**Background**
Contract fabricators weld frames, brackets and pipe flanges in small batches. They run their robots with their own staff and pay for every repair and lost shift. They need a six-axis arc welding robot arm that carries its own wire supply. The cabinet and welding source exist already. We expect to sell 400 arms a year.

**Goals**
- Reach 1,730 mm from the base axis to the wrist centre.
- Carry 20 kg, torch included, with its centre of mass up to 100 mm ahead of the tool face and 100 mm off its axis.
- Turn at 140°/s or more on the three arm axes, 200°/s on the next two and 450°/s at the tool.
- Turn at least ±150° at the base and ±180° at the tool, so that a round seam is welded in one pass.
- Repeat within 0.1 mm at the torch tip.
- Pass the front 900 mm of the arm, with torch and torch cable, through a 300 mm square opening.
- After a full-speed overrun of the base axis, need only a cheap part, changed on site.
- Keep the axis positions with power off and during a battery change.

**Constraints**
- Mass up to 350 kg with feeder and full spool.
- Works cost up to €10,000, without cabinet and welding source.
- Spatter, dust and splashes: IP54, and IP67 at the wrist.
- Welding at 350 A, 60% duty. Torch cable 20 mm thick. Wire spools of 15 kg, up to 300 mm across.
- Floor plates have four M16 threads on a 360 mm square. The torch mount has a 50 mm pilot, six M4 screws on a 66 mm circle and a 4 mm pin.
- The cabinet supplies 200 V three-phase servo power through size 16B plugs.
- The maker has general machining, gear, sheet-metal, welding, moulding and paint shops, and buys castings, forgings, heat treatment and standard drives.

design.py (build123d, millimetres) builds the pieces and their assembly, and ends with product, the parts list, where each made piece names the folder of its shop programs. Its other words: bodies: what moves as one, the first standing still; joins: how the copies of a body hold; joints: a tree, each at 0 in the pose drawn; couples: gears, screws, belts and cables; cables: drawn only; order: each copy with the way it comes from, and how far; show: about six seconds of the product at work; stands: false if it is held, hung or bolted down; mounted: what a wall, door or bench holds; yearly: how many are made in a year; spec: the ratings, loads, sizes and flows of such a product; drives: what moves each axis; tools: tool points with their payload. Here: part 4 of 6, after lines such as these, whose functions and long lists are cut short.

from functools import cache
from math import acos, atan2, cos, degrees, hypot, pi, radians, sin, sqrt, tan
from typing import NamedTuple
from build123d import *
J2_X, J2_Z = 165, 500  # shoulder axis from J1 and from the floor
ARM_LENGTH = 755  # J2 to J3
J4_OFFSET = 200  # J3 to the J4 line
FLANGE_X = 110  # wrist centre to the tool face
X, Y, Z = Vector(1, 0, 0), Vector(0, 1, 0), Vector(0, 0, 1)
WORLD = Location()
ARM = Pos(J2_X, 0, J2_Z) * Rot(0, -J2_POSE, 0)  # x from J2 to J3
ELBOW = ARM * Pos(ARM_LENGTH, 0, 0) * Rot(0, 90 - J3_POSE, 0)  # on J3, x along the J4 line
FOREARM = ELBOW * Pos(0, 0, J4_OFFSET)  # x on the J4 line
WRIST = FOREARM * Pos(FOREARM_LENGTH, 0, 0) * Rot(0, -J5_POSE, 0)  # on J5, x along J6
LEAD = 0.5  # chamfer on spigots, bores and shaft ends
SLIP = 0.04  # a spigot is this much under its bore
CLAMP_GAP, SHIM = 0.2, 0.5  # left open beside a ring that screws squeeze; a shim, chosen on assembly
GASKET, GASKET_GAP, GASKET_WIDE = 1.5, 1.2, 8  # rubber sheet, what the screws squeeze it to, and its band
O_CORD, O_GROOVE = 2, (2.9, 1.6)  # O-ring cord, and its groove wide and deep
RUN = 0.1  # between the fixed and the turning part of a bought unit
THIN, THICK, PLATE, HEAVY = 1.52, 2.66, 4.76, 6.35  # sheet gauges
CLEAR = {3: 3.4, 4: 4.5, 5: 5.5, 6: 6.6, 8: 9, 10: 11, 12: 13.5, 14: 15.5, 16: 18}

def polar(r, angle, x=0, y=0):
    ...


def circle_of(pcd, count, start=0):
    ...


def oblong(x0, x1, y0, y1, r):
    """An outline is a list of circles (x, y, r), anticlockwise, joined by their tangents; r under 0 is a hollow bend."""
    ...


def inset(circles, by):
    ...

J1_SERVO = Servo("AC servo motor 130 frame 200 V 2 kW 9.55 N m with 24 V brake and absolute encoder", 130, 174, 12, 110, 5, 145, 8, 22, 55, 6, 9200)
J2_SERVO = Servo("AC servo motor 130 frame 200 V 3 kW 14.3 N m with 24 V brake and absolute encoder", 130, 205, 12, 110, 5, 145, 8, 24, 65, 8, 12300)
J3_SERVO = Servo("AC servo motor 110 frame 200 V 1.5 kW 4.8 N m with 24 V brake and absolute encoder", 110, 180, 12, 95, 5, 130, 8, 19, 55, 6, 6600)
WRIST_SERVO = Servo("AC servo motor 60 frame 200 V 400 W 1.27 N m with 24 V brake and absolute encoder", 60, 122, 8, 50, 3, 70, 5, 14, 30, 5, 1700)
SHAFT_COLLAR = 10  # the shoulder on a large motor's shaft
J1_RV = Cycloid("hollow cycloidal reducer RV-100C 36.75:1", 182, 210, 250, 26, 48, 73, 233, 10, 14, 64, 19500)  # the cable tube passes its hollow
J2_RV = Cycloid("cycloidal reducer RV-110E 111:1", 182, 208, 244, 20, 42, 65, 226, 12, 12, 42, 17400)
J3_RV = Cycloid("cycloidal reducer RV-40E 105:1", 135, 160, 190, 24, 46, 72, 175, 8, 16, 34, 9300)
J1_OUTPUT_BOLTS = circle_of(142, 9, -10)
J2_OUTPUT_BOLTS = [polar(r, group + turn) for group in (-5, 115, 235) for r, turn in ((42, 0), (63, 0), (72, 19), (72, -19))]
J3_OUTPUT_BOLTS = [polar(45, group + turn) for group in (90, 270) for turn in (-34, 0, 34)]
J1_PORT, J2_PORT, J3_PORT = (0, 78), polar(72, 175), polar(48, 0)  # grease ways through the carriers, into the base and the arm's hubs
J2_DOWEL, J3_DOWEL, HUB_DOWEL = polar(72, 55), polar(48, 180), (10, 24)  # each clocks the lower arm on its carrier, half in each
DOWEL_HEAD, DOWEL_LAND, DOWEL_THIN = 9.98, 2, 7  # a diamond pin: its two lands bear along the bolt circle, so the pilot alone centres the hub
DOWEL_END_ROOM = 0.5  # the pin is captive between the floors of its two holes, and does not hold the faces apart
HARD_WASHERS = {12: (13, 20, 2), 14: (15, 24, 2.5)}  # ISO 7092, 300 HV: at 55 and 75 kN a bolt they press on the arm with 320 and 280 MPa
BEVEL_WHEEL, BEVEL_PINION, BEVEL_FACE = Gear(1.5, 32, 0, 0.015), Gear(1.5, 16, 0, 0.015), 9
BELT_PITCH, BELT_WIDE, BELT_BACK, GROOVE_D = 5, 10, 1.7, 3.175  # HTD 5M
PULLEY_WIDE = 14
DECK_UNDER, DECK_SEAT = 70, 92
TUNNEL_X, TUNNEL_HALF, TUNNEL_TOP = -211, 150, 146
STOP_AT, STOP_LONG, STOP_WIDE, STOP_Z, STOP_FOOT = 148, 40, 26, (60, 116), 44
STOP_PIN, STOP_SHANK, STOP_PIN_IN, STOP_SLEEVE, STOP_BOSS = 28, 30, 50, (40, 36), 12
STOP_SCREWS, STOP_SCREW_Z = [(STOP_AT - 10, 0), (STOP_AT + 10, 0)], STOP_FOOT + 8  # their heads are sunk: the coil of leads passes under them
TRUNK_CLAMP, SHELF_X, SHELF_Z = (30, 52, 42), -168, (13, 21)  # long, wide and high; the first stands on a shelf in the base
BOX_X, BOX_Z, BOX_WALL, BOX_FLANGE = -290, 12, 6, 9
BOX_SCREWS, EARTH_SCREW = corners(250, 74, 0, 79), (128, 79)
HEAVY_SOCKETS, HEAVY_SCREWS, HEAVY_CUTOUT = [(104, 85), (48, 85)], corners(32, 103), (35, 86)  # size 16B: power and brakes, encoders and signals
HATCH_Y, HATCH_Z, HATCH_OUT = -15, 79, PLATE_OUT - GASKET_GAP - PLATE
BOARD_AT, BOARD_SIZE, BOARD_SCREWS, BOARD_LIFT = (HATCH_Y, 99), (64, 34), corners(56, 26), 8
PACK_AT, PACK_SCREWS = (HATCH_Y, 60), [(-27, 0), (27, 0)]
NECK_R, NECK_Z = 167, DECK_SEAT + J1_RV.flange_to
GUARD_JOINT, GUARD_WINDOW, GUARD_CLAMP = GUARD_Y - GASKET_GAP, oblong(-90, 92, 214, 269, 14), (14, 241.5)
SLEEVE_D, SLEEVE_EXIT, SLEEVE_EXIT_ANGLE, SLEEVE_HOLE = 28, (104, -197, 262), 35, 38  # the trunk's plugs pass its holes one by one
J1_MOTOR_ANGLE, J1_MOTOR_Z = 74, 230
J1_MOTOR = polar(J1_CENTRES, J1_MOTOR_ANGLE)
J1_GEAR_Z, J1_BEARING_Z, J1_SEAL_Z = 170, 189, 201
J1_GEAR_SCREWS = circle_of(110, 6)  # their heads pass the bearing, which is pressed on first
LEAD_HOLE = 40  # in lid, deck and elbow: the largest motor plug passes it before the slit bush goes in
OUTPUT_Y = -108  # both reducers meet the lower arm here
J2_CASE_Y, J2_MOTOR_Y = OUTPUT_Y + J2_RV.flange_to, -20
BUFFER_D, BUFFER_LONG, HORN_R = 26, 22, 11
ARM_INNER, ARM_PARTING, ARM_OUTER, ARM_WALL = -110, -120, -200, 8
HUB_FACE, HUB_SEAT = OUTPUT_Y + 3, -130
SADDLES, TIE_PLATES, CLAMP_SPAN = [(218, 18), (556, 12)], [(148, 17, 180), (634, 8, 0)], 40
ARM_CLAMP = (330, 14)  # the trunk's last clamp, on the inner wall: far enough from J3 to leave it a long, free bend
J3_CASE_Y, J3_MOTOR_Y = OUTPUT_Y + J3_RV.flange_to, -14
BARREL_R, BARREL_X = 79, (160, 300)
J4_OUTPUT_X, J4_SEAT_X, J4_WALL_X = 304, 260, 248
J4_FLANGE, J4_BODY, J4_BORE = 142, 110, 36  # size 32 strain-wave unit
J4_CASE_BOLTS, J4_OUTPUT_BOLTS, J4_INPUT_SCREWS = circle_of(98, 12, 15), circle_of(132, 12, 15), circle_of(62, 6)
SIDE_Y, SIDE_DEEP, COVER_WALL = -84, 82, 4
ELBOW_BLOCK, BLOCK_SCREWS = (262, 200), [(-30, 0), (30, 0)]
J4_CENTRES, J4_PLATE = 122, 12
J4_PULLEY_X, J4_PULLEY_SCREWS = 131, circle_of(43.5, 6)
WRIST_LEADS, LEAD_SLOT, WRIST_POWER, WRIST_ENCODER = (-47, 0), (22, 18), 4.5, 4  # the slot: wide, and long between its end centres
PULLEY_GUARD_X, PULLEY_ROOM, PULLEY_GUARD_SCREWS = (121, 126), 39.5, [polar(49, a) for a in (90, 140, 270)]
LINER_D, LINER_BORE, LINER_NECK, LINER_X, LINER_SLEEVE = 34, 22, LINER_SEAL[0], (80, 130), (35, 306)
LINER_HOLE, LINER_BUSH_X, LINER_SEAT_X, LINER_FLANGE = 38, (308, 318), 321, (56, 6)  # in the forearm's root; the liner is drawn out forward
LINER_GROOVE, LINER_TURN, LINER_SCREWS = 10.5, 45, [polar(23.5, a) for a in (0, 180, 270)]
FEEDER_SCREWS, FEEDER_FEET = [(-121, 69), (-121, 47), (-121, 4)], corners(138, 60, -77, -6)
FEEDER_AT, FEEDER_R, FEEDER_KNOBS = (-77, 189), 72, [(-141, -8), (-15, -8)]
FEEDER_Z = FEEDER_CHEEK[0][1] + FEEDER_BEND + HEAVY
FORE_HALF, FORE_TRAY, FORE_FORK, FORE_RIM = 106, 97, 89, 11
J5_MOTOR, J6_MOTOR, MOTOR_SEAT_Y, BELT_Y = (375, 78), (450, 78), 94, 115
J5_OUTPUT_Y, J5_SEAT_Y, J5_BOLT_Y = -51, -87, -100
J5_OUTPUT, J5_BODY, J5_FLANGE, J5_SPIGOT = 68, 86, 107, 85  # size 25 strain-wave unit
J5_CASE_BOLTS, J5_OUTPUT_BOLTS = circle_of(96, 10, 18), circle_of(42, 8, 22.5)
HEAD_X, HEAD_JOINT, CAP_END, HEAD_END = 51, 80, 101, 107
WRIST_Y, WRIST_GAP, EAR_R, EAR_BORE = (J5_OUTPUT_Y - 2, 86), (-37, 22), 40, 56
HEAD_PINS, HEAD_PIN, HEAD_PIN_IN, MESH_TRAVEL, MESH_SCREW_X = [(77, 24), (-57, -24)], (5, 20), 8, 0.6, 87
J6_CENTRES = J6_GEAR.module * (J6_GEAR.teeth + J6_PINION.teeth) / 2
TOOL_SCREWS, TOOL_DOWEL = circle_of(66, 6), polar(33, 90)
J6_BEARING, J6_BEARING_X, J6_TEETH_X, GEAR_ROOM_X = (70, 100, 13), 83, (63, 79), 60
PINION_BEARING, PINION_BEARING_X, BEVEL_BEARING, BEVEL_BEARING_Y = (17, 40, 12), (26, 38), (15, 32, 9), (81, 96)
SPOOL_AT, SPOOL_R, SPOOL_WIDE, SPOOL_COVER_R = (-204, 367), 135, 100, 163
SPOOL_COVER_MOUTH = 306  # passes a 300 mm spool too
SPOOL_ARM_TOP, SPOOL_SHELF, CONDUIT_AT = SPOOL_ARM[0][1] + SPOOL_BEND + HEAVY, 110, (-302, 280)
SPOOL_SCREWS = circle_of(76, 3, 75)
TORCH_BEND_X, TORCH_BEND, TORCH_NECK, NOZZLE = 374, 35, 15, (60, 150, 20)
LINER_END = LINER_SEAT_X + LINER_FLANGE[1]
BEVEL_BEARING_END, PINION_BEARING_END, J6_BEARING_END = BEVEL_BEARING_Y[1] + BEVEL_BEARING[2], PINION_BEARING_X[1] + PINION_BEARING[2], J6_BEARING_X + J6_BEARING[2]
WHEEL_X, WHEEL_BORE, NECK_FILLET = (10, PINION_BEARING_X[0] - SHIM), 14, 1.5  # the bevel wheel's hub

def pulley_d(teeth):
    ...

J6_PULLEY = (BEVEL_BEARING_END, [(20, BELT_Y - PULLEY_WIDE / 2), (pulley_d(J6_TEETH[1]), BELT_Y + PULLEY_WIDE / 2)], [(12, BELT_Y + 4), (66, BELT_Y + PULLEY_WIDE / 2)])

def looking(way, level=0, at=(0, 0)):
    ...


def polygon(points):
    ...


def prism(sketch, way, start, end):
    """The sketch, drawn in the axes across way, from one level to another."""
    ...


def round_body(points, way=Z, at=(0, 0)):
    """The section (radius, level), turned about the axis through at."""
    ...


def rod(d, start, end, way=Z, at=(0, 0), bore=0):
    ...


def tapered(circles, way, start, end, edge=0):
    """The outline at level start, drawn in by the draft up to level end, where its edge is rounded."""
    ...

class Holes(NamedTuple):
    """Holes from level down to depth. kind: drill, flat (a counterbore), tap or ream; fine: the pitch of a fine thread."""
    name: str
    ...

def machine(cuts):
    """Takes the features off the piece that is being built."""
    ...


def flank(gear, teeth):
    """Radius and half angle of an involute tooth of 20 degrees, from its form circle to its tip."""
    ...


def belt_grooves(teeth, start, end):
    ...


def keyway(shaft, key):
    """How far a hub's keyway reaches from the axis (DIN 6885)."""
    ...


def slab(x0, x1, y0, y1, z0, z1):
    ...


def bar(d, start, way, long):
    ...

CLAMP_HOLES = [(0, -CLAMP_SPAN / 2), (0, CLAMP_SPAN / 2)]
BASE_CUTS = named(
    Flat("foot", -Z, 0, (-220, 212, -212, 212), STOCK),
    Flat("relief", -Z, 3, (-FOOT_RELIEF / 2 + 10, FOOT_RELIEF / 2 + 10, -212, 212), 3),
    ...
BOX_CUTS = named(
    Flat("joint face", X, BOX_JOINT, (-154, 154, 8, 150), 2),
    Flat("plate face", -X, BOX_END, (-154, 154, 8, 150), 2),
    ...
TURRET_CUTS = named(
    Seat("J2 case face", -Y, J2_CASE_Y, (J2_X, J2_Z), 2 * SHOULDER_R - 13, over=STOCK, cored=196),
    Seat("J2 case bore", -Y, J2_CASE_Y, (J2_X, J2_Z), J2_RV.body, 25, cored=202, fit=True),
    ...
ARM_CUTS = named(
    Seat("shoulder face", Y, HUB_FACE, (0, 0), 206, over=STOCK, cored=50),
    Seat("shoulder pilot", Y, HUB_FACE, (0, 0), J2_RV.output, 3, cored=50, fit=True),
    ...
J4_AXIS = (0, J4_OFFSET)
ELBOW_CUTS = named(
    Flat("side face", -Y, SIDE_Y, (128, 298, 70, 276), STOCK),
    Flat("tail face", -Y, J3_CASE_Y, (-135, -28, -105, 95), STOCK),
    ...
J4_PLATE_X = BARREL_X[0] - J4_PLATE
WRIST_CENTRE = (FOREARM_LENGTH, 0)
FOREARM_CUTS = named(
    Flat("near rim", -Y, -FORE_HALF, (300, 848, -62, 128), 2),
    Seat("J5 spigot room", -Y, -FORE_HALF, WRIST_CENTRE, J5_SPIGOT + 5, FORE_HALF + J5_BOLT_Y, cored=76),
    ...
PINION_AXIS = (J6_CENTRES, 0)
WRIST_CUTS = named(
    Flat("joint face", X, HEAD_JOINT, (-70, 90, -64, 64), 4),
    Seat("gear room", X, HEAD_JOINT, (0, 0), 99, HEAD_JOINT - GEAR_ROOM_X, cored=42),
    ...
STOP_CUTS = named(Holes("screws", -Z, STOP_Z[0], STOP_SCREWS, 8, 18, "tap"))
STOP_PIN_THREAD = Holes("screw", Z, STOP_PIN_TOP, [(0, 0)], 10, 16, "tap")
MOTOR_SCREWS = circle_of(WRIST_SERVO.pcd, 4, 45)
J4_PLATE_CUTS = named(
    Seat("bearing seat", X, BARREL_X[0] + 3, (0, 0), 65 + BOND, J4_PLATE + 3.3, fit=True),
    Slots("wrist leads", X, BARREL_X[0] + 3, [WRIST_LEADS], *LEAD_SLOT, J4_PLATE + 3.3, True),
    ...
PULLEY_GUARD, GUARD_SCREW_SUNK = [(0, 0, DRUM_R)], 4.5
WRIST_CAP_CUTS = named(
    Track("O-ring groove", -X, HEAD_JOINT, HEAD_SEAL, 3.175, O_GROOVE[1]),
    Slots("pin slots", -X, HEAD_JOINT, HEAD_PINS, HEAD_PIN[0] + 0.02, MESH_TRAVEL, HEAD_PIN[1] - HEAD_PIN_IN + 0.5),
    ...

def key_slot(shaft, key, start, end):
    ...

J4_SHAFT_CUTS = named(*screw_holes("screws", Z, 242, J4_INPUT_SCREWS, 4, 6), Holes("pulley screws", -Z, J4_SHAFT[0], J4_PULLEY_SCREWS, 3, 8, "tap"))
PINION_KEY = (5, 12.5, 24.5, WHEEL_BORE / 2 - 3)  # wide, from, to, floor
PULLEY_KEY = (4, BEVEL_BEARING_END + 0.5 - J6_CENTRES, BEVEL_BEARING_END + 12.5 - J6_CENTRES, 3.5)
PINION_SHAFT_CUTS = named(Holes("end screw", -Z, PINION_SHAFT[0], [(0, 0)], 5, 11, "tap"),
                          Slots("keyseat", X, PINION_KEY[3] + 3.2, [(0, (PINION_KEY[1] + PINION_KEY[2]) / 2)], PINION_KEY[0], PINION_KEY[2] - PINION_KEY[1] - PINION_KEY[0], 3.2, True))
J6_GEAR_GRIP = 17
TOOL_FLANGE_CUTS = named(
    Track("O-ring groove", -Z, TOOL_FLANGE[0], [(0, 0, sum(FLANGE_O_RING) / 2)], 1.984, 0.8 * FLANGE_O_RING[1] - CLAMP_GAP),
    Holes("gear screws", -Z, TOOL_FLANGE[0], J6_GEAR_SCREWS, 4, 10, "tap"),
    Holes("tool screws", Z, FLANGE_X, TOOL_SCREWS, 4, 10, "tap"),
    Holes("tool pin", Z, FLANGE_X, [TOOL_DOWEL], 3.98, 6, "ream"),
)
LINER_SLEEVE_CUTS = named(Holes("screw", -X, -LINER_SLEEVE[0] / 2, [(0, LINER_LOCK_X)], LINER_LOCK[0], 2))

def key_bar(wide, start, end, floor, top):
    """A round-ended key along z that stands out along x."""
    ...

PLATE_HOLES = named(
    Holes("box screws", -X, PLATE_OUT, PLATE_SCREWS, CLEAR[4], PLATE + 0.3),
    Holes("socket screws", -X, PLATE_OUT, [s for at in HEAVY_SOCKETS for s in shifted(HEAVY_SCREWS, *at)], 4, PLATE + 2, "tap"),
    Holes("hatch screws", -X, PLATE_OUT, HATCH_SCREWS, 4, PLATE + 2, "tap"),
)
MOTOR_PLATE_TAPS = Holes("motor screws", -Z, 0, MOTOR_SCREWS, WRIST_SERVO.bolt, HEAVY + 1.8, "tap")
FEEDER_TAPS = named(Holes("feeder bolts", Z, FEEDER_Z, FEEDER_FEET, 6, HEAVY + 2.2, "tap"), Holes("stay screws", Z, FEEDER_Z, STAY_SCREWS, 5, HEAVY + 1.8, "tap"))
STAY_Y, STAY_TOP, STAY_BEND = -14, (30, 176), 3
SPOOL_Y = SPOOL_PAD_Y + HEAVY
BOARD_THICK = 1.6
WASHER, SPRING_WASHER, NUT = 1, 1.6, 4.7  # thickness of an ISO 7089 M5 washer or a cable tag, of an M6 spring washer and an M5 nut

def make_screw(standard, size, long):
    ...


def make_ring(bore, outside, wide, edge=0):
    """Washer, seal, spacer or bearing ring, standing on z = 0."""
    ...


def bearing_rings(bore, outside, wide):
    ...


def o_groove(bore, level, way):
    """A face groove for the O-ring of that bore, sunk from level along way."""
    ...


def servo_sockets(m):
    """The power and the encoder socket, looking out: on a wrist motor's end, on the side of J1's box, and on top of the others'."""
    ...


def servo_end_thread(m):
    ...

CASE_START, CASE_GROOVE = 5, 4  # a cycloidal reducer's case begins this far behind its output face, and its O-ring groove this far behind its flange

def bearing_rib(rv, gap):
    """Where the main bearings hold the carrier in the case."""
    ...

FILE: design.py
@cache
def make_cycloid_case(rv, start):
    body = rv.body / 2 - SLIP / 2
    with BuildPart() as case:
        add(round_body([(0, CASE_START), (body - 4, CASE_START), (body - 4, rv.flange_from), (rv.flange / 2 - 1, rv.flange_from), (rv.flange / 2, rv.flange_from + 1), (rv.flange / 2, rv.flange_to), (body, rv.flange_to),
                        (body, rv.length - 1), (body - 1, rv.length), (0, rv.length)]))
        add([rod(rv.output + RUN, 0, rv.length), bearing_rib(rv, RUN), rod(rv.body + 1, rv.flange_to + CASE_GROOVE, rv.flange_to + CASE_GROOVE + O_GROOVE[0], bore=rv.body - 2 * O_GROOVE[1])], mode=Mode.SUBTRACT)
        add([rod(CLEAR[rv.bolt], rv.flange_from, rv.flange_to, at=at) for at in circle_of(rv.pcd, rv.bolts, start)], mode=Mode.SUBTRACT)
    return case.part


OUTPUT_THREADS = {
    J1_RV: Holes("bolts", -Z, 0, J1_OUTPUT_BOLTS, 12, 24, "tap"),
    J2_RV: Holes("bolts", -Z, 0, [(x, -z) for x, z in J2_OUTPUT_BOLTS], 12, 24, "tap"),
    J3_RV: Holes("bolts", -Z, 0, J3_OUTPUT_BOLTS, 14, 24, "tap"),
}
# The bolts of an output face stand dry: an O-ring inside their circle and one round the grease way keep the grease from them, and under the arm an outer one keeps the weather off
OUTPUT_O_RINGS, HUB_O_RING, PORT_O_RING = {J1_RV: 100, J2_RV: 168, J3_RV: 120}, 60, 12
GREASE_WAYS = {J1_RV: J1_PORT, J2_RV: (J2_PORT[0], -J2_PORT[1]), J3_RV: J3_PORT}  # through the carriers
OUTPUT_DOWELS = {J2_RV: (J2_DOWEL[0], -J2_DOWEL[1]), J3_RV: J3_DOWEL}
J1_SUN_Z, J1_SUN_FLANGE = 33, (124, 66, J1_GEAR_Z - DECK_SEAT)  # from the output face
J1_SUN_THREADS = Holes("screws", Z, J1_SUN_FLANGE[2], J1_GEAR_SCREWS, 5, 12, "tap")


@cache
def make_cycloid_carrier(rv):
    r = rv.output / 2 - SLIP / 2
    with BuildPart() as carrier:
        add(round_body([(0, 0), (r - LEAD, 0), (r, LEAD), (r, rv.length - 1), (0, rv.length - 1)]))
        add(bearing_rib(rv, 0))
        add([rod(rv.bore + RUN, 0, rv.length), o_groove(OUTPUT_O_RINGS[rv], 0, 1)], mode=Mode.SUBTRACT)
        if rv is J1_RV:
            add([rod(84 + RUN, J1_SUN_Z - RUN, rv.length), rod(J1_SUN_FLANGE[0] + 2, J1_SUN_FLANGE[1] - RUN, rv.length), rod(92 + RUN, 44 - RUN, 52 + RUN)], mode=Mode.SUBTRACT)
        else:
            add([o_groove(HUB_O_RING, 0, 1), rod(HUB_DOWEL[0] + 0.01, 0, HUB_DOWEL[1] / 2 + DOWEL_END_ROOM, at=OUTPUT_DOWELS[rv])], mode=Mode.SUBTRACT)
        add([rod(10, 0, rv.length, at=GREASE_WAYS[rv]), Pos(*GREASE_WAYS[rv]) * o_groove(PORT_O_RING, 0, 1)], mode=Mode.SUBTRACT)
        machine([OUTPUT_THREADS[rv]])
    return carrier.part


def make_diamond_pin():
    """The round shank stands on z = 0; the head above it is relieved along x."""
    d, long = HUB_DOWEL
    side = [(DOWEL_LAND / 2, -d / 2), (DOWEL_THIN / 2, 0), (DOWEL_LAND / 2, d / 2)]
    with BuildPart() as pin:
        add(prism(polygon(side + [(-x, -y) for x, y in side]), Z, long / 2, long))
        add(make_ring(0, DOWEL_HEAD, long, LEAD), mode=Mode.INTERSECT)
        add(make_ring(0, d, long / 2, LEAD))
    return pin.part


def make_j1_sun():
    (d, start, end), hollow = J1_SUN_FLANGE, J1_RV.bore / 2
    with BuildPart() as sun:
        add(round_body([(hollow, J1_SUN_Z), (42, J1_SUN_Z), (42, 44), (46, 44), (46, 52), (42, 52), (42, start), (d / 2, start), (d / 2, end), (42 - SLIP / 2, end), (42 - SLIP / 2, end + 2.5), (41.5, end + 3), (hollow, end + 3)]))
        add([rod(5, start, end, at=at) for at in J1_GEAR_SCREWS], mode=Mode.SUBTRACT)
    return sun.part


INPUT_WEB = 6  # between a motor's shaft end and the head of the screw that holds the input gear


@cache
def make_input_gear(rv, m, reach):
    """From the motor's flange: it sits against the shaft's collar and reaches into the reducer."""
    size, web = servo_end_thread(m).d, m.shaft_long + INPUT_WEB
    with BuildPart() as gear:
        add(round_body([(m.shaft / 2, SHAFT_COLLAR), (rv.bore / 2, SHAFT_COLLAR), (rv.bore / 2, reach - 1), (rv.bore / 2 - 1, reach), (size + 1, reach), (size + 1, web), (CLEAR[size] / 2, web), (CLEAR[size] / 2, m.shaft_long + 0.5), (m.shaft / 2, m.shaft_long + 0.5)]))
        add(key_slot(m.shaft, m.key, SHAFT_COLLAR, m.shaft_long + 0.5), mode=Mode.SUBTRACT)
    return gear.part


J4_FLANGE_X, J4_INPUT_X = J4_OUTPUT_X - 15, 242
J4_CASE_THREADS, J4_INPUT_THREADS = Holes("bolts", -Z, J4_SEAT_X, J4_CASE_BOLTS, 5, 11, "tap"), Holes("screws", -Z, J4_INPUT_X, J4_INPUT_SCREWS, 4, 9, "tap")


def make_j4_circular_spline():
    r = J4_BODY / 2 - SLIP / 2
    with BuildPart() as case:
        add(round_body([(35, J4_SEAT_X), (r - LEAD, J4_SEAT_X), (r, J4_SEAT_X + LEAD), (r, J4_OUTPUT_X - 11), (r + 3, J4_OUTPUT_X - 11), (r + 3, J4_OUTPUT_X - 6), (35, J4_OUTPUT_X - 6), (35, 285), (41, 285), (41, 270), (35, 270)]))
        machine([J4_CASE_THREADS])
    return case.part


def make_j4_flexspline():
    r, case = J4_FLANGE / 2 - SLIP / 2, J4_BODY / 2 + RUN
    with BuildPart() as output:
        add(round_body([(case, J4_FLANGE_X), (r, J4_FLANGE_X), (r, J4_OUTPUT_X - LEAD), (r - LEAD, J4_OUTPUT_X), (J4_BORE / 2, J4_OUTPUT_X), (J4_BORE / 2, J4_OUTPUT_X - 6 + RUN), (case + 3, J4_OUTPUT_X - 6 + RUN), (case + 3, J4_OUTPUT_X - 11 - RUN), (case, J4_OUTPUT_X - 11 - RUN)]))
        add([rod(CLEAR[5], J4_FLANGE_X, J4_OUTPUT_X, at=at) for at in J4_OUTPUT_BOLTS], mode=Mode.SUBTRACT)
    return output.part


def make_j4_wave_generator():
    r = 35 - RUN
    with BuildPart() as wave:
        add(round_body([(J4_BORE / 2, J4_INPUT_X - 2.5), (22.5, J4_INPUT_X - 2.5), (23 - SLIP / 2, J4_INPUT_X - 2), (23 - SLIP / 2, J4_INPUT_X), (r, J4_INPUT_X), (r, 270 + RUN), (r + 6, 270 + RUN), (r + 6, 285 - RUN), (r, 285 - RUN),
                        (r, J4_OUTPUT_X - 7), (J4_BORE / 2, J4_OUTPUT_X - 7)]))
        machine([J4_INPUT_THREADS])
    return wave.part


J5_FLANGE_Z, J5_END_Z = (J5_OUTPUT_Y - J5_SEAT_Y - 10, J5_OUTPUT_Y - J5_SEAT_Y), 54  # from the output face
J5_OUTPUT_THREADS, J5_CASE_THREADS = Holes("bolts", -Z, 0, J5_OUTPUT_BOLTS, 8, 12, "tap"), Holes("bolts", Z, J5_FLANGE_Z[1], J5_CASE_BOLTS, 5, 10, "tap")


def make_j5_circular_spline():
    r, room, (start, end) = J5_SPIGOT / 2 - SLIP / 2, J5_OUTPUT / 2 + RUN, J5_FLANGE_Z
    with BuildPart() as case:
        add(round_body([(room, 4), (J5_BODY / 2 - LEAD, 4), (J5_BODY / 2, 4 + LEAD), (J5_BODY / 2, start), (J5_FLANGE / 2, start), (J5_FLANGE / 2, end), (r, end), (r, J5_END_Z - LEAD), (r - LEAD, J5_END_Z), (7 + RUN, J5_END_Z),
                        (7 + RUN, 47), (room, 47), (room, 18), (room + 3, 18), (room + 3, 10), (room, 10)]))
        add([rod(5, start, end, at=at) for at in J5_CASE_BOLTS], mode=Mode.SUBTRACT)
    return case.part


def make_j5_flexspline():
    r, rib = J5_OUTPUT / 2 - SLIP / 2, J5_OUTPUT / 2 + 3
    with BuildPart() as output:
        add(round_body([(0, 0), (r - LEAD, 0), (r, LEAD), (r, 10 + RUN), (rib, 10 + RUN), (rib, 18 - RUN), (r, 18 - RUN), (r, 46), (31, 46), (31, 32), (0, 32)]))
        machine([J5_OUTPUT_THREADS])
    return output.part


def make_j5_wave_generator():
    end, r = J5_OUTPUT_Y + BELT_Y + PULLEY_WIDE / 2, 7 - SLIP / 4
    with BuildPart() as wave:
        add(round_body([(0, 32 + RUN), (31 - RUN, 32 + RUN), (31 - RUN, 47 - RUN), (r, 47 - RUN), (r, end - LEAD), (r - LEAD, end), (0, end)]))
        add(key_bar(5 - SLIP, J5_END_Z + 2, end - 1, 0, keyway(14, 5) - 0.3))
    return wave.part


@cache
def make_stock_pulley(count):
    """HTD 5M pulley with flanges, 14 mm bore, keyway and set screw, about its middle."""
    d, half = pulley_d(count), PULLEY_WIDE / 2
    with BuildPart() as pulley:
        add(rod(d, 1.5 - half, half - 1.5))
        add(belt_grooves(count, 1.5 - half, half - 1.5), mode=Mode.SUBTRACT)
        add([rod(d + 4, -half, 1.5 - half), rod(d + 4, half - 1.5, half)])
        add([rod(14, -half, half), key_slot(14, 5, -half, half), bar(4, (0, 0, 0), -X, d)], mode=Mode.SUBTRACT)
    return pulley.part


def belt_loop(counts, small, large):
    return [(*small, pulley_d(counts[0]) / 2), (*large, pulley_d(counts[1]) / 2)]


def make_belt(counts, small, large, way, middle):
    loop = belt_loop(counts, small, large)
    with BuildPart() as belt:
        add(prism(inset(loop, -BELT_BACK), way, middle - BELT_WIDE / 2, middle + BELT_WIDE / 2))
        add(prism(loop, way, middle - BELT_WIDE, middle + BELT_WIDE), mode=Mode.SUBTRACT)
    return belt.part


def bevel_gear(gear, mate):
    """The teeth and rim of a straight bevel gear with its apex at the origin, about z."""
    cone, reach = atan2(gear.teeth, mate.teeth), gear.module * hypot(gear.teeth, mate.teeth) / 2
    count = gear.teeth / cos(cone)  # of the spur gear on the back cone
    back = lambda r: (r * cos(cone), reach / cos(cone) - r * sin(cone))
    points = flank(gear, count)
    root, tip, near = gear.module * (count / 2 - 1.25), points[-1][0], 1 - BEVEL_FACE / reach
    side = [(back(r)[0] / back(r)[1], degrees(half) / cos(cone)) for r, half in [(root, points[0][1]), *points]]
    tooth = [(slope, -half) for slope, half in side] + side[::-1]
    wire = lambda z: Wire.make_polygon([(*polar(slope * z, half + 360 * k / gear.teeth), z) for k in range(gear.teeth) for slope, half in tooth])
    low, high = back(root - 1.2), back(tip + 0.1)
    rim = round_body([(0, low[1] * near), (low[0] * near, low[1] * near), (high[0] * near, high[1] * near), high, low, (0, low[1])])
    return Solid.make_loft([wire(high[1] * near - 0.5), wire(low[1] + 0.5)], True) & rim


def make_bevel_wheel():
    start, end = WHEEL_X
    with BuildPart() as wheel:
        add(bevel_gear(BEVEL_WHEEL, BEVEL_PINION))
        add(rod(24, start, end))
        add([rod(WHEEL_BORE, 0, end), rod(24, 0, start), key_slot(WHEEL_BORE, PINION_KEY[0], 0, end)], mode=Mode.SUBTRACT)
    return wheel.part


BEVEL_END = Holes("end screw", Z, J6_PULLEY[2][0][1] - 0.5 - J6_CENTRES, [(0, 0)], 4, 10, "tap")


def make_bevel_pinion():
    shoulder, step, end = BEVEL_BEARING_Y[0] - SHIM - J6_CENTRES, BEVEL_BEARING_END - 0.5 - J6_CENTRES, BEVEL_END.level
    seat, hub = BEVEL_BEARING[0] / 2, J6_PULLEY[2][0][0] / 2 - SLIP / 4
    with BuildPart() as pinion:
        add(bevel_gear(BEVEL_PINION, BEVEL_WHEEL).rotate(Axis.Z, 180 / BEVEL_PINION.teeth))
        add(round_body([(0, shoulder - 1), (9, shoulder - 1), (9, shoulder), (seat, shoulder), (seat, step), (hub, step), (hub, end), (0, end)]))
        add(key_bar(*PULLEY_KEY, seat), mode=Mode.SUBTRACT)
        machine([BEVEL_END])
    return pinion.part


def make_key(wide, start, end, floor):
    with BuildPart() as key:
        add(key_bar(wide - SLIP / 2, start + SLIP, end - SLIP, floor, floor + wide))
    return key.part


def make_circlip():
    with BuildPart() as clip:
        add(rod(42.5, 0, 1.75, bore=35))
        add(slab(-4, 4, 0, 30, 0, 2), mode=Mode.SUBTRACT)
    return clip.part


BUFFER_GRIP = 15  # under the head of its screw


@cache
def make_buffer():
    r = BUFFER_D / 2
    with BuildPart() as buffer:
        add(round_body([(CLEAR[6] / 2, 0), (r, 0), (r, BUFFER_LONG - 2), (r - 2, BUFFER_LONG), (5.5, BUFFER_LONG), (5.5, BUFFER_GRIP), (CLEAR[6] / 2, BUFFER_GRIP)]))
    return buffer.part


def make_v_ring():
    """Stretched by a tenth of its diameter onto the turret's neck, with its lip bent back 2 mm on the base's top; drawn nearly as fitted."""
    r, lip = NECK_R - 0.7, -0.3
    with BuildPart() as ring:
        add(round_body([(r, 3), (r + 1.5, 2.6), (r + 5, lip), (r + 6.5, lip), (r + 3, 3.4), (r + 6.5, 4), (r + 5, 8), (r, 8)]))
    return ring.part


CLAMP_NUT = 5  # the tapped plate on a trunk clamp's outer half


@cache
def make_trunk_clamp():
    """Both halves and the tapped plate as one, round the trunk along x"""
    long, wide, high = TRUNK_CLAMP
    with BuildPart() as clamp:
        add(prism(oblong(-long / 2, long / 2, -wide / 2, wide / 2, 6), Z, 0, high))
        add([rod(SLEEVE_D, -long, long, X, (0, high / 2)), *(rod(d, 0, top, at=at) for at in CLAMP_HOLES for d, top in ((CLEAR[5], high - CLAMP_NUT), (5, high)))], mode=Mode.SUBTRACT)
    return clamp.part


def make_earth_tag():
    with BuildPart() as tag:
        add(prism([(0, 0, 6), (8.5, 0, 3)], Z, 0, WASHER))
        add(rod(5.5, WASHER, 12, at=(8.5, 0)))
        add(rod(6.4, 0, WASHER), mode=Mode.SUBTRACT)
    return tag.part


def make_grommet(wall, hole, leads):
    """A membrane closes its head, and has a hole for each lead."""
    r = hole / 2
    with BuildPart() as grommet:
        add(round_body([(0, 0), (0, 2), (r + 3, 2), (r + 3, 0), (r, 0), (r, -wall), (r + 2, -wall), (r + 2, -wall - 2), (r - 5, -wall - 2), (r - 5, 0)]))
        add([rod(d, 0, 2, at=at) for *at, d in leads], mode=Mode.SUBTRACT)
    return grommet.part


BUSH_GRIP, BUSH_HEAD = 0.6, 3  # a rubber bush is this much over its hole


def make_lead_bush(long, leads):
    """With its head on z = 0, and a hole for each lead."""
    with BuildPart() as bush:
        add([rod(LEAD_HOLE + BUSH_GRIP, -long, 0), rod(LEAD_HOLE + 6, 0, BUSH_HEAD)])
        add([rod(d, -long, BUSH_HEAD, at=at) for *at, d in leads], mode=Mode.SUBTRACT)
    return bush.part


LEAD_PITCH = 6.4  # of the wrist's four leads, side by side in the J4 plate
SLOT_LEADS = [(WRIST_LEADS[0] - 3, LEAD_PITCH * (1.5 - k), d) for k, d in enumerate((WRIST_ENCODER, WRIST_POWER, WRIST_ENCODER, WRIST_POWER))]
GROOVE_R, GROOVE_ANGLES = LINER_NECK / 2 + 2.3, [groove + aside for groove in (LINER_TURN, LINER_TURN + 90) for aside in (-12, 5)]  # where they lie in the liner


def make_slot_bush():
    (y, z), (wide, long) = WRIST_LEADS, LEAD_SLOT
    with BuildPart() as bush:
        add(prism([(y, z + side * long / 2, (wide + BUSH_GRIP) / 2) for side in (-1, 1)], Z, J4_PLATE_X, BARREL_X[0]))
        add([rod(d, J4_PLATE_X, BARREL_X[0], at=at) for *at, d in SLOT_LEADS], mode=Mode.SUBTRACT)
    return bush.part


BUSH_SPLIT = sum(GROOVE_ANGLES) / 4  # the liner bush's two halves meet between the grooves


@cache
def make_liner_bush():
    half = (LINER_BUSH_X[1] - LINER_BUSH_X[0]) / 2
    with BuildPart() as bush:
        add(rod(LINER_HOLE + BUSH_GRIP, -half, half, bore=LINER_NECK - BUSH_GRIP))
        split(bisect_by=Plane.ZX)
        add([rod(WRIST_ENCODER, -half, half, at=polar(GROOVE_R, angle - BUSH_SPLIT)) for angle in GROOVE_ANGLES[2:]], mode=Mode.SUBTRACT)
    return bush.part


@cache
def make_fitting(size, long, body, high, bore=0, hexagon=True):
    """A bulkhead socket, gland or push-in fitting: its thread points to -z."""
    with BuildPart() as fitting:
        with BuildSketch():
            RegularPolygon(body / 2, 6, major_radius=False) if hexagon else Circle(body / 2)
        extrude(amount=0.4 * high)
        add([rod(size, -long, 0), round_body([(0, 0), (0.46 * body, 0), (0.46 * body, high - 2), (0.38 * body, high), (0, high)])])
        add(rod(bore, -long, high) if bore else rod(0.6 * body, 0.5 * high, high), mode=Mode.SUBTRACT)
    return fitting.part


@cache
def make_lock_nut(size, flats, high):
    with BuildPart() as nut:
        with BuildSketch():
            RegularPolygon(flats / 2, 6, major_radius=False)
        extrude(amount=high)
        Hole(size / 2)
    return nut.part


def make_weld_socket():
    with BuildPart() as socket:
        add(round_body([(0, -26), (12, -26), (12, 0), (23, 0), (23, 6), (15, 16), (14, 34), (10, 36), (10, 48), (6.5, 48), (6.5, 20), (0, 20)]))
    return socket.part


HEAVY_FLANGE = 4


@cache
def make_heavy_socket():
    with BuildPart() as socket:
        add(prism(oblong(-21.5, 21.5, -56.5, 56.5, 4), Z, 0, HEAVY_FLANGE))
        add([prism(oblong(-18.5, 18.5, -46.5, 46.5, 4), Z, 0, 29), prism(oblong(-17, 17, -42, 42, 2), Z, -16, 0)])
        for side in (-1, 1):  # locking levers
            add([prism([(side * 36, 16, 4), (side * 41, 40, 5)], X, x, x + 2.5) for x in (-21, 18.5)])
            add(rod(9, -19, 19, X, (side * 41, 40)))
        add([prism(oblong(-16, 16, -43, 43, 2), Z, 20, 29), *(rod(CLEAR[4], 0, HEAVY_FLANGE, at=at) for at in HEAVY_SCREWS)], mode=Mode.SUBTRACT)
    return socket.part


LUG = 4  # thickness of the screw lugs on the battery pack and the plug block


def lugged(long, wide, high, spots):
    with BuildPart() as unit:
        add(prism(oblong(-long / 2, long / 2, -wide / 2, wide / 2, 3), Z, 0, high))
        add(prism([(*spots[0], 5), (*spots[1], 5)], Z, 0, LUG))
        add([rod(CLEAR[4], 0, LUG, at=at) for at in spots], mode=Mode.SUBTRACT)
    return unit.part


def make_battery_pack():
    return lugged(44, 34, 56, PACK_SCREWS)


def make_plug_block():
    return lugged(48, 36, 62, BLOCK_SCREWS)


@cache
def make_pillar():
    with BuildPart() as pillar:
        with BuildSketch():
            RegularPolygon(2.75, 6, major_radius=False)
        extrude(amount=BOARD_LIFT)
        add(rod(3, -4, 0))
        add(rod(3, 2, BOARD_LIFT), mode=Mode.SUBTRACT)
    return pillar.part


FEEDER_FOOT, INLET_END, OUTLET_END, KNOB_Z = 8, -208, 84, 236
FEEDER_LUG = Holes("stay", -Y, STAY_Y, [STAY_TOP], 5, 10, "tap")


def make_feeder():
    x, z = FEEDER_AT
    with BuildPart() as feeder:
        add(tapered([(x + 58, z - 26, 20), (x, z, FEEDER_R), (x - 60, z - 34, 16), (x, z - 2, FEEDER_R - 1)], Y, 16, -30, 7))
        add(round_body([(0, 16), (60, 16), (60, 44), (42, 48), (42, 96), (38, 100), (0, 100)], Y, (x, z)))  # gearbox and motor
        add(prism(oblong(x - 77, x + 77, -44, 33, 6), Z, FEEDER_Z, FEEDER_Z + FEEDER_FOOT))
        add(prism(polygon([(x - 52, FEEDER_Z + 1), (x + 52, FEEDER_Z + 1), (x + 34, z - 56), (x - 34, z - 56)]), Y, -15, 15))
        add([rod(d, -34, -28, Y, (x + u, J4_OFFSET + v)) for u in (-30, 30) for v, d in ((19, 30), (-19, 38))])  # four rolls
        add([rod(9, -38, -33, Y, (x + u, J4_OFFSET + v)) for u in (-30, 30) for v in (19, -19)])
        add(slab(x - 9, x + 9, -35, -28, J4_OFFSET - 5, J4_OFFSET + 5))  # wire guide between the rolls
        rim = round_body([(FEEDER_R - 15, -28), (FEEDER_R - 9, -28), (FEEDER_R - 9, -33), (FEEDER_R - 11, -35), (FEEDER_R - 15, -35)], Y, (x, z))
        add([rim & slab(x - 46, x + 46, -36, -27, z + 44, z + FEEDER_R), rim & slab(x - 34, x + 34, -36, -27, z - FEEDER_R, z - 44)])  # ribs above and below them
        add(round_body([(0, INLET_END), (6, INLET_END), (7, -165), (10, -160), (10, -130), (0, -130)], X, J4_AXIS))  # inlet
        add(round_body([(0, -30), (13, -30), (13, 20), (11, 22), (11, 66), (9, 68), (9, OUTLET_END), (0, OUTLET_END)], X, J4_AXIS))  # torch connector
        add(slab(STAY_TOP[0] - 9, STAY_TOP[0] + 9, STAY_Y, 0, STAY_TOP[1] - 8, J4_OFFSET))
        add([rod(6, 200, KNOB_Z + 10, Z, at) for at in FEEDER_KNOBS])
        add([rod(CLEAR[6], FEEDER_Z, FEEDER_Z + FEEDER_FOOT, at=at) for at in FEEDER_FEET], mode=Mode.SUBTRACT)
        machine([FEEDER_LUG])
    return feeder.part


@cache
def make_feeder_knob():
    with BuildPart() as knob:
        add(round_body([(3, 0), (6, 0), (6.5, 22), (9.5, 26), (9.5, 45), (8, 47), (0, 47), (0, 12), (3, 12)]))
    return knob.part


SPOOL_START, HUB_END = 12, 130  # from the bracket
SPINDLE_THREADS = Holes("screws", -Z, 0, [(x, -z) for x, z in SPOOL_SCREWS], 8, 8, "tap")


def make_spool_spindle():
    with BuildPart() as spindle:
        add(round_body([(0, 0), (48, 0), (48, 8), (12, 8), (12, 100), (16, 100), (16, 106), (12, 106), (12, HUB_END), (6, HUB_END), (6, HUB_END + 14), (0, HUB_END + 14)]))
        add([rod(8, 0, 8, at=at) for at in SPINDLE_THREADS.spots], mode=Mode.SUBTRACT)
    return spindle.part


def make_spool_hub():
    with BuildPart() as hub:
        add(round_body([(12 + RUN, 8), (30, 8), (30, SPOOL_START), (25, SPOOL_START), (25, HUB_END - 4), (12 + RUN, HUB_END - 4), (12 + RUN, 106 + RUN), (16 + RUN, 106 + RUN), (16 + RUN, 100 - RUN), (12 + RUN, 100 - RUN)]))
    return hub.part


def make_spool():
    a, b = SPOOL_START, SPOOL_START + SPOOL_WIDE
    with BuildPart() as spool:
        add(round_body([(25.2, a), (SPOOL_R, a), (SPOOL_R, a + 5), (SPOOL_R - 12, a + 5), (SPOOL_R - 12, b - 5), (SPOOL_R, b - 5), (SPOOL_R, b), (25.2, b)]))
    return spool.part


def make_spool_cover():
    with BuildPart() as cover:
        add(rod(2 * SPOOL_COVER_R, 2, HUB_END + 3))
        fillet(cover.edges().filter_by(GeomType.CIRCLE), 14)
        room = rod(2 * SPOOL_COVER_R - 6, 5, HUB_END)
        add([room.fillet(11, room.edges().filter_by(GeomType.CIRCLE)), rod(SPOOL_COVER_MOUTH, 0, 16), rod(12.4, 0, HUB_END + 5)], mode=Mode.SUBTRACT)
        add(rod(16, -200, -100, Y, (CONDUIT_AT[0] - SPOOL_AT[0], CONDUIT_AT[1] - SPOOL_Y)), mode=Mode.SUBTRACT)  # wire outlet
    return cover.part


TORCH_SEAT = 14  # under the heads of the screws that hold the shock sensor


def make_shock_sensor():
    x = FLANGE_X
    with BuildPart() as sensor:
        add(round_body([(21, x - 3), (25 - LEAD, x - 3), (25 - SLIP / 2, x - 3 + LEAD), (25 - SLIP / 2, x), (38, x), (38, 138), (36.5, 139), (36.5, 143), (38, 144), (38, 162), (34, 168), (29, 170), (29, 188), (25, 192), (25, 212), (22, 216),
                        (21, 232), (23, 234), (23, 250), (17, 254), (15, 263), (TORCH_NECK / 2, 263), (TORCH_NECK / 2, 225), (0, 225), (0, 150), (21, 150)]))
        add([rod(CLEAR[4], x, 170, at=at) for at in TOOL_SCREWS] + [rod(7.6, x + TORCH_SEAT, 172, at=at) for at in TOOL_SCREWS] + [rod(4.05, x, x + 6, at=TOOL_DOWEL)], mode=Mode.SUBTRACT)
    return sensor.part


TORCH_TIP = Pos(TORCH_BEND_X, 0, 0) * Rot(0, TORCH_BEND, 0) * looking(X)


def make_torch_neck():
    with BuildPart() as neck:
        with BuildLine():
            FilletPolyline((225, 0, 0), (TORCH_BEND_X, 0, 0), (TORCH_TIP * Pos(0, 0, NOZZLE[0] + 30)).position, radius=45)
        with BuildSketch(Plane.YZ.offset(225)):
            Circle(TORCH_NECK / 2)
            Circle(2.5, mode=Mode.SUBTRACT)
        sweep()
    return neck.part


def make_nozzle():
    start, end, d = NOZZLE
    with BuildPart() as nozzle:
        add(round_body([(TORCH_NECK / 2, start), (d / 2, start), (d / 2, end - 18), (d / 2 - 2, end), (d / 2 - 3.5, end), (TORCH_NECK / 2, start + 45), (3, start + 45), (3, end - 2), (0.7, end - 2), (0.7, start + 30), (TORCH_NECK / 2, start + 30)]))
    return nozzle.part


# ================================================================ where things sit
J1_UNIT = Pos(0, 0, DECK_SEAT)
J1_GEAR_AT = Rot(0, 0, J1_MOTOR_ANGLE)
J1_MOTOR_AT = looking(-Z, J1_MOTOR_Z, J1_MOTOR) * Rot(0, 0, 180)
J1_ROTOR_AT = looking(-Z, J1_MOTOR_Z, J1_MOTOR) * Rot(0, 0, -J1_MOTOR_ANGLE)
J2_CASE_AT, J2_OUTPUT_AT = looking(Y, OUTPUT_Y, (J2_X, J2_Z)), ARM * looking(Y, OUTPUT_Y)
J2_MOTOR_AT = looking(-Y, J2_MOTOR_Y, (J2_X, J2_Z)) * Rot(0, 0, -90)
J3_CASE_AT, J3_OUTPUT_AT = ELBOW * looking(Y, OUTPUT_Y), ARM * looking(Y, OUTPUT_Y, (ARM_LENGTH, 0))
J3_MOTOR_AT = ELBOW * looking(-Y, J3_MOTOR_Y)
J4_AT = FOREARM * looking(X)
LINER_BUSH_AT = [J4_AT * Pos(0, 0, sum(LINER_BUSH_X) / 2) * Rot(0, 0, BUSH_SPLIT) * Rot(flip, 0, 0) for flip in (0, 180)]
J4_MOTOR_AT = FOREARM * looking(-X, BARREL_X[0], (J4_CENTRES, 0))
J5_UNIT = FOREARM * looking(-Y, J5_OUTPUT_Y, WRIST_CENTRE)
J5_OUTPUT_AT = WRIST * looking(-Y, J5_OUTPUT_Y)
J5_MOTOR_AT, J6_MOTOR_AT = FOREARM * looking(-Y, -MOTOR_SEAT_Y, J5_MOTOR), FOREARM * looking(Y, MOTOR_SEAT_Y, J6_MOTOR)
TRUNNION_AT, BEVEL_AT = WRIST * looking(Y), WRIST * looking(Y, J6_CENTRES)
J6_AT, PINION_AT = WRIST * looking(X), WRIST * looking(X, 0, PINION_AXIS)
SPOOL_ON = looking(Y, SPOOL_Y, SPOOL_AT)
HATCH_IN = HATCH_OUT + PLATE
BOARD_ON, PACK_ON = looking(X, HATCH_IN + BOARD_LIFT, BOARD_AT), looking(X, HATCH_IN, PACK_AT)
ELBOW_BLOCK_ON = ELBOW * looking(-Y, SIDE_Y, ELBOW_BLOCK) * Rot(0, 0, 90)
PULLEY_Z = BELT_Y - MOTOR_SEAT_Y  # from a wrist motor's flange to the middle of its pulley
J4_BELT_X = J4_PULLEY_X + PULLEY_WIDE / 2
MOTOR_PULLEYS = {"J4": J4_MOTOR_AT * Pos(0, 0, BARREL_X[0] - J4_BELT_X), "J5": J5_MOTOR_AT * Pos(0, 0, PULLEY_Z), "J6": J6_MOTOR_AT * Pos(0, 0, PULLEY_Z)}
J5_PULLEY_AT = J5_UNIT * Pos(0, 0, BELT_Y + J5_OUTPUT_Y)
SET_SCREW_LONG = 4
SET_SCREW_AT = looking(-X, -WRIST_SERVO.shaft / 2 + SLIP / 4 - SET_SCREW_LONG)
O_SINK = O_GROOVE[1] / 2
BOX_GRIP = BOX_FLANGE - 2 + GASKET_GAP
EARTH_AT = looking(-X, TUNNEL_X, EARTH_SCREW) * Rot(0, 0, -90)

BUFFERS_ON = [frame * at for frame, cuts in ((ARM, ARM_CUTS), (ELBOW, ELBOW_CUTS)) for at in cuts["buffer screws"].places()]
TRUNK_CLAMPS_ON = [looking(Z, SHELF_Z[1], (SHELF_X, 0)), looking(Y, GUARD_JOINT, GUARD_CLAMP), ARM * looking(Y, ARM_OUTER + ARM_WALL, TIE_PLATES[0][:2]), ARM * looking(-Y, ARM_INNER - ARM_WALL, ARM_CLAMP)]
SERVOS_AT = [(J1_MOTOR_AT, J1_SERVO), (J2_MOTOR_AT, J2_SERVO), (J3_MOTOR_AT, J3_SERVO), *((at, WRIST_SERVO) for at in (J4_MOTOR_AT, J5_MOTOR_AT, J6_MOTOR_AT))]
SOCKETS = [[frame * at for at, _ in servo_sockets(m)] for frame, m in SERVOS_AT]  # power and encoder, of J1 to J6
MESH_SCREW_LONG = 6
MESH_SCREWS_AT = [WRIST * looking(Y * side, y + side * (HEAD_PIN[0] / 2 + MESH_SCREW_LONG), (MESH_SCREW_X, z)) for (y, z), side in zip(HEAD_PINS, (1, -1))]
LINER_AT, STOP_PIN_AT = J4_AT * Rot(0, 0, LINER_TURN), Pos(-STOP_AT, 0, 0)
LINER_LOCK_AT = LINER_AT * LINER_SLEEVE_CUTS["screw"].places()[0]
CARRIERS_AT = [(J1_UNIT, J1_RV), (J2_OUTPUT_AT, J2_RV), (J3_OUTPUT_AT, J3_RV)]
CLAMPS_ON = lambda rows: [ARM * looking(-Y, ARM_OUTER, row[:2]) * Rot(0, 0, row[2] if len(row) > 2 else 0) for row in rows]


class Screws(NamedTuple):
    standard: str
    size: int
    long: float
    body: str
    places: list


def into(holes, grip, long, body, frame=WORLD, standard="ISO4762"):
    """Screws in tapped holes, through a thickness grip."""
    return Screws(standard, holes.d, long, body, [frame * at for at in holes.places(grip)])


def into_clamps(clamps, grip, long, body):
    """Screws that pass a wall and draw a trunk clamp shut."""
    return Screws("ISO4762", 5, long, body, [at * looking(-Z, -grip, hole) for at in clamps for hole in CLAMP_HOLES])


# All screws but the earth screw are set with medium thread locker, which also seals those in through holes
SCREWS = {
    "J1 output bolt": into(OUTPUT_THREADS[J1_RV], DECK_SEAT - DECK_UNDER, 40, "base", J1_UNIT),
    "Cable tube screw": into(BASE_CUTS["tube screws"], 6, 14, "base"),
    "Base cover screw": into(BASE_CUTS["cover screws"], THIN + GASKET_GAP, 10, "base", standard="ISO7380"),
    "Stop block screw": into(STOP_CUTS["screws"], STOP_Z[0] - STOP_SCREW_Z, 22, "base"),
    "Zero block screw": into(BASE_CUTS["zero screws"], 7, 16, "base"),
    "Shelf screw": into_clamps(TRUNK_CLAMPS_ON[:1], SHELF_Z[1] - SHELF_Z[0], 50, "base"),
    "Saddle screw": into(BASE_CUTS["saddle screws"], THIN, 10, "base", standard="ISO7380"),
    "Box screw": into(BASE_CUTS["box screws"], BOX_GRIP, 16, "base"),
    "Earth screw": into(BASE_CUTS["earth screw"], WASHER + SPRING_WASHER, 12, "base"),
    "Plate screw": into(BOX_CUTS["plate screws"], PLATE + GASKET_GAP, 12, "base", standard="ISO7380"),
    "Socket screw": into(PLATE_HOLES["socket screws"], HEAVY_FLANGE, 8, "base"),
    "Hatch screw": into(PLATE_HOLES["hatch screws"], PLATE + GASKET_GAP, 10, "base", standard="ISO7380"),
    "Board screw": Screws("ISO7380", 3, 6, "base", [BOARD_ON * Pos(*at, BOARD_THICK) for at in BOARD_SCREWS]),
    "Pack screw": Screws("ISO4762", 4, 8, "base", [PACK_ON * Pos(*at, LUG) for at in PACK_SCREWS]),
    "J1 case bolt": into(TURRET_CUTS["J1 case bolts"], J1_RV.flange_to - J1_RV.flange_from, 35, "turret"),
    "Stop pin screw": into(STOP_PIN_THREAD, STOP_BOSS, 25, "turret", STOP_PIN_AT),
    "Centre gear screw": into(J1_SUN_THREADS, 10, 20, "J1 gear", J1_UNIT * J1_GEAR_AT),
    "J1 pinion screw": into(servo_end_thread(J1_SERVO), 3.5, 20, "J1 rotor", J1_ROTOR_AT, "ISO7380"),
    "J1 motor bolt": into(TURRET_CUTS["J1 motor bolts"], J1_SERVO.flange, 25, "turret"),
    "Lid screw": into(TURRET_CUTS["lid screws"], THICK + GASKET_GAP, 12, "turret", standard="ISO7380"),
    "Guard screw": into(TURRET_CUTS["guard screws"], THICK + GASKET_GAP, 12, "turret", standard="ISO7380"),
    "Guard clamp screw": into_clamps(TRUNK_CLAMPS_ON[1:2], THICK, 45, "turret"),
    "J2 case bolt": into(TURRET_CUTS["J2 case bolts"], J2_RV.flange_to - J2_RV.flange_from, 40, "turret"),
    "J2 gear screw": into(servo_end_thread(J2_SERVO), INPUT_WEB, 20, "J2 rotor", J2_MOTOR_AT),
    "J2 motor bolt": into(TURRET_CUTS["J2 motor bolts"], J2_SERVO.flange, 22, "turret"),
    "Spool bracket bolt": into(TURRET_CUTS["spool bolts"], HEAVY, 20, "turret"),
    "Spindle screw": into(SPINDLE_THREADS, HEAVY, 16, "turret", SPOOL_ON, "ISO7380"),
    "J2 output bolt": into(OUTPUT_THREADS[J2_RV], OUTPUT_Y - HUB_SEAT + HARD_WASHERS[12][2], 45, "lower arm", J2_OUTPUT_AT),
    "J3 output bolt": into(OUTPUT_THREADS[J3_RV], OUTPUT_Y - HUB_SEAT + HARD_WASHERS[14][2], 45, "lower arm", J3_OUTPUT_AT),
    "Clamp screw": into(ARM_CUTS["saddle screws"], THIN, 8, "lower arm", ARM, "ISO7380"),
    "Tie screw": into_clamps(TRUNK_CLAMPS_ON[2:3], ARM_WALL + THIN, 55, "lower arm"),
    "Arm clamp screw": into_clamps(TRUNK_CLAMPS_ON[3:], ARM_WALL, 50, "lower arm"),
    "J2 buffer screw": into(ARM_CUTS["buffer screws"], BUFFER_GRIP, 25, "lower arm", ARM),
    "J3 buffer screw": into(ELBOW_CUTS["buffer screws"], BUFFER_GRIP, 25, "elbow", ELBOW),
    "J3 case bolt": into(ELBOW_CUTS["J3 case bolts"], J3_RV.flange_to - J3_RV.flange_from, 40, "elbow", ELBOW),
    "J3 gear screw": into(servo_end_thread(J3_SERVO), INPUT_WEB, 20, "J3 rotor", J3_MOTOR_AT),
    "J3 motor bolt": into(ELBOW_CUTS["J3 motor bolts"], J3_SERVO.flange, 22, "elbow", ELBOW),
    "J4 case bolt": into(J4_CASE_THREADS, J4_SEAT_X - J4_WALL_X, 20, "elbow", J4_AT),
    "J4 plate screw": into(ELBOW_CUTS["plate screws"], J4_PLATE - 5.5, 16, "elbow", ELBOW),
    "J4 motor screw": Screws("ISO4762", 5, 20, "elbow", [J4_MOTOR_AT * Pos(*at, J4_PLATE - 6 + WASHER) for at in MOTOR_SCREWS]),
    "Pulley guard screw": into(J4_PLATE_CUTS["guard screws"], J4_PLATE_X - PULLEY_GUARD_X[0] - GUARD_SCREW_SUNK, 30, "elbow", FOREARM),
    "Belt cover screw": into(J4_PLATE_CUTS["cover screws"], 22, 30, "elbow", FOREARM),
    "Elbow block screw": into(ELBOW_CUTS["block screws"], LUG, 10, "elbow", ELBOW),
    "Side cover screw": into(ELBOW_CUTS["side screws"], 52, 60, "elbow", ELBOW),
    "Feeder bracket screw": into(ELBOW_CUTS["bracket screws"], HEAVY, 16, "elbow", ELBOW),
    "Feeder bolt": into(FEEDER_TAPS["feeder bolts"], FEEDER_FOOT, 14, "elbow", ELBOW),
    "Stay screw": into(FEEDER_TAPS["stay screws"], THICK, 8, "elbow", ELBOW),
    "Stay top screw": into(FEEDER_LUG, THICK, 10, "elbow", ELBOW),
    "J4 shaft screw": into(J4_INPUT_THREADS, 6, 12, "J4 shaft", J4_AT),
    "J4 pulley screw": into(J4_SHAFT_CUTS["pulley screws"], 7, 12, "J4 shaft", J4_AT),
    "J4 output bolt": into(FOREARM_CUTS["J4 output bolts"], J4_OUTPUT_X - J4_FLANGE_X, 25, "forearm", FOREARM),
    "Liner screw": Screws("ISO4762", 4, 16, "forearm", [J4_AT * Pos(*at, LINER_END) for at in LINER_SCREWS]),
    "J5 case bolt": into(J5_CASE_THREADS, J5_SEAT_Y - J5_BOLT_Y, 22, "forearm", J5_UNIT),
    "J5 motor screw": into(MOTOR_PLATE_TAPS, WRIST_SERVO.flange, 14, "forearm", J5_MOTOR_AT),
    "J6 motor screw": into(MOTOR_PLATE_TAPS, WRIST_SERVO.flange, 14, "forearm", J6_MOTOR_AT),
    "J5 plate screw": into(FOREARM_CUTS["J5 motor screws"], HEAVY + WASHER, 16, "forearm", FOREARM),
    "J6 plate screw": into(FOREARM_CUTS["J6 motor screws"], HEAVY + WASHER, 16, "forearm", FOREARM),
    "Near cover screw": into(FOREARM_CUTS["near cover screws"], 12, 20, "forearm", FOREARM),
    "Far cover screw": into(FOREARM_CUTS["far cover screws"], 12, 20, "forearm", FOREARM),
    "J5 output bolt": into(J5_OUTPUT_THREADS, WRIST_GAP[0] - 2 - J5_OUTPUT_Y, 22, "wrist", J5_OUTPUT_AT),
    "Trunnion screw": into(WRIST_CUTS["trunnion screws"], FORE_HALF - 4 - WRIST_Y[1], 25, "wrist", WRIST),
    "Wrist cap screw": into(WRIST_CUTS["cap screws"], CAP_END - HEAD_JOINT - 5, 25, "wrist", WRIST),
    "Bearing clamp screw": into(WRIST_CAP_CUTS["clamp screws"], HEAD_END - CAP_END, 12, "wrist", WRIST, "ISO7380"),
    "Bevel wheel screw": into(PINION_SHAFT_CUTS["end screw"], 2.5, 12, "J6 pinion", PINION_AT),
    "J6 pulley screw": into(BEVEL_END, 2, 10, "J6 input", BEVEL_AT, "ISO7380"),
    "J6 gear screw": into(TOOL_FLANGE_CUTS["gear screws"], J6_GEAR_GRIP, 25, "flange", J6_AT),
    "Torch screw": into(TOOL_FLANGE_CUTS["tool screws"], TORCH_SEAT, 22, "flange", J6_AT),
}


def screws(name):
    s = SCREWS[name]
    return [at * make_screw(s.standard, s.size, s.long) for at in s.places]


def each(name, count=None):
    return [f"{name}-{k + 1}" for k in range(count or len(SCREWS[name].places))]


if __name__ == "__main__":
    gear_bearing, shaft_bearing, trunnion_bearing = bearing_rings(80, 100, 10), bearing_rings(50, 65, 7), bearing_rings(75, 95, 10)
    bevel_bearing, pinion_bearing, flange_bearing = bearing_rings(*BEVEL_BEARING), bearing_rings(*PINION_BEARING), bearing_rings(*J6_BEARING)
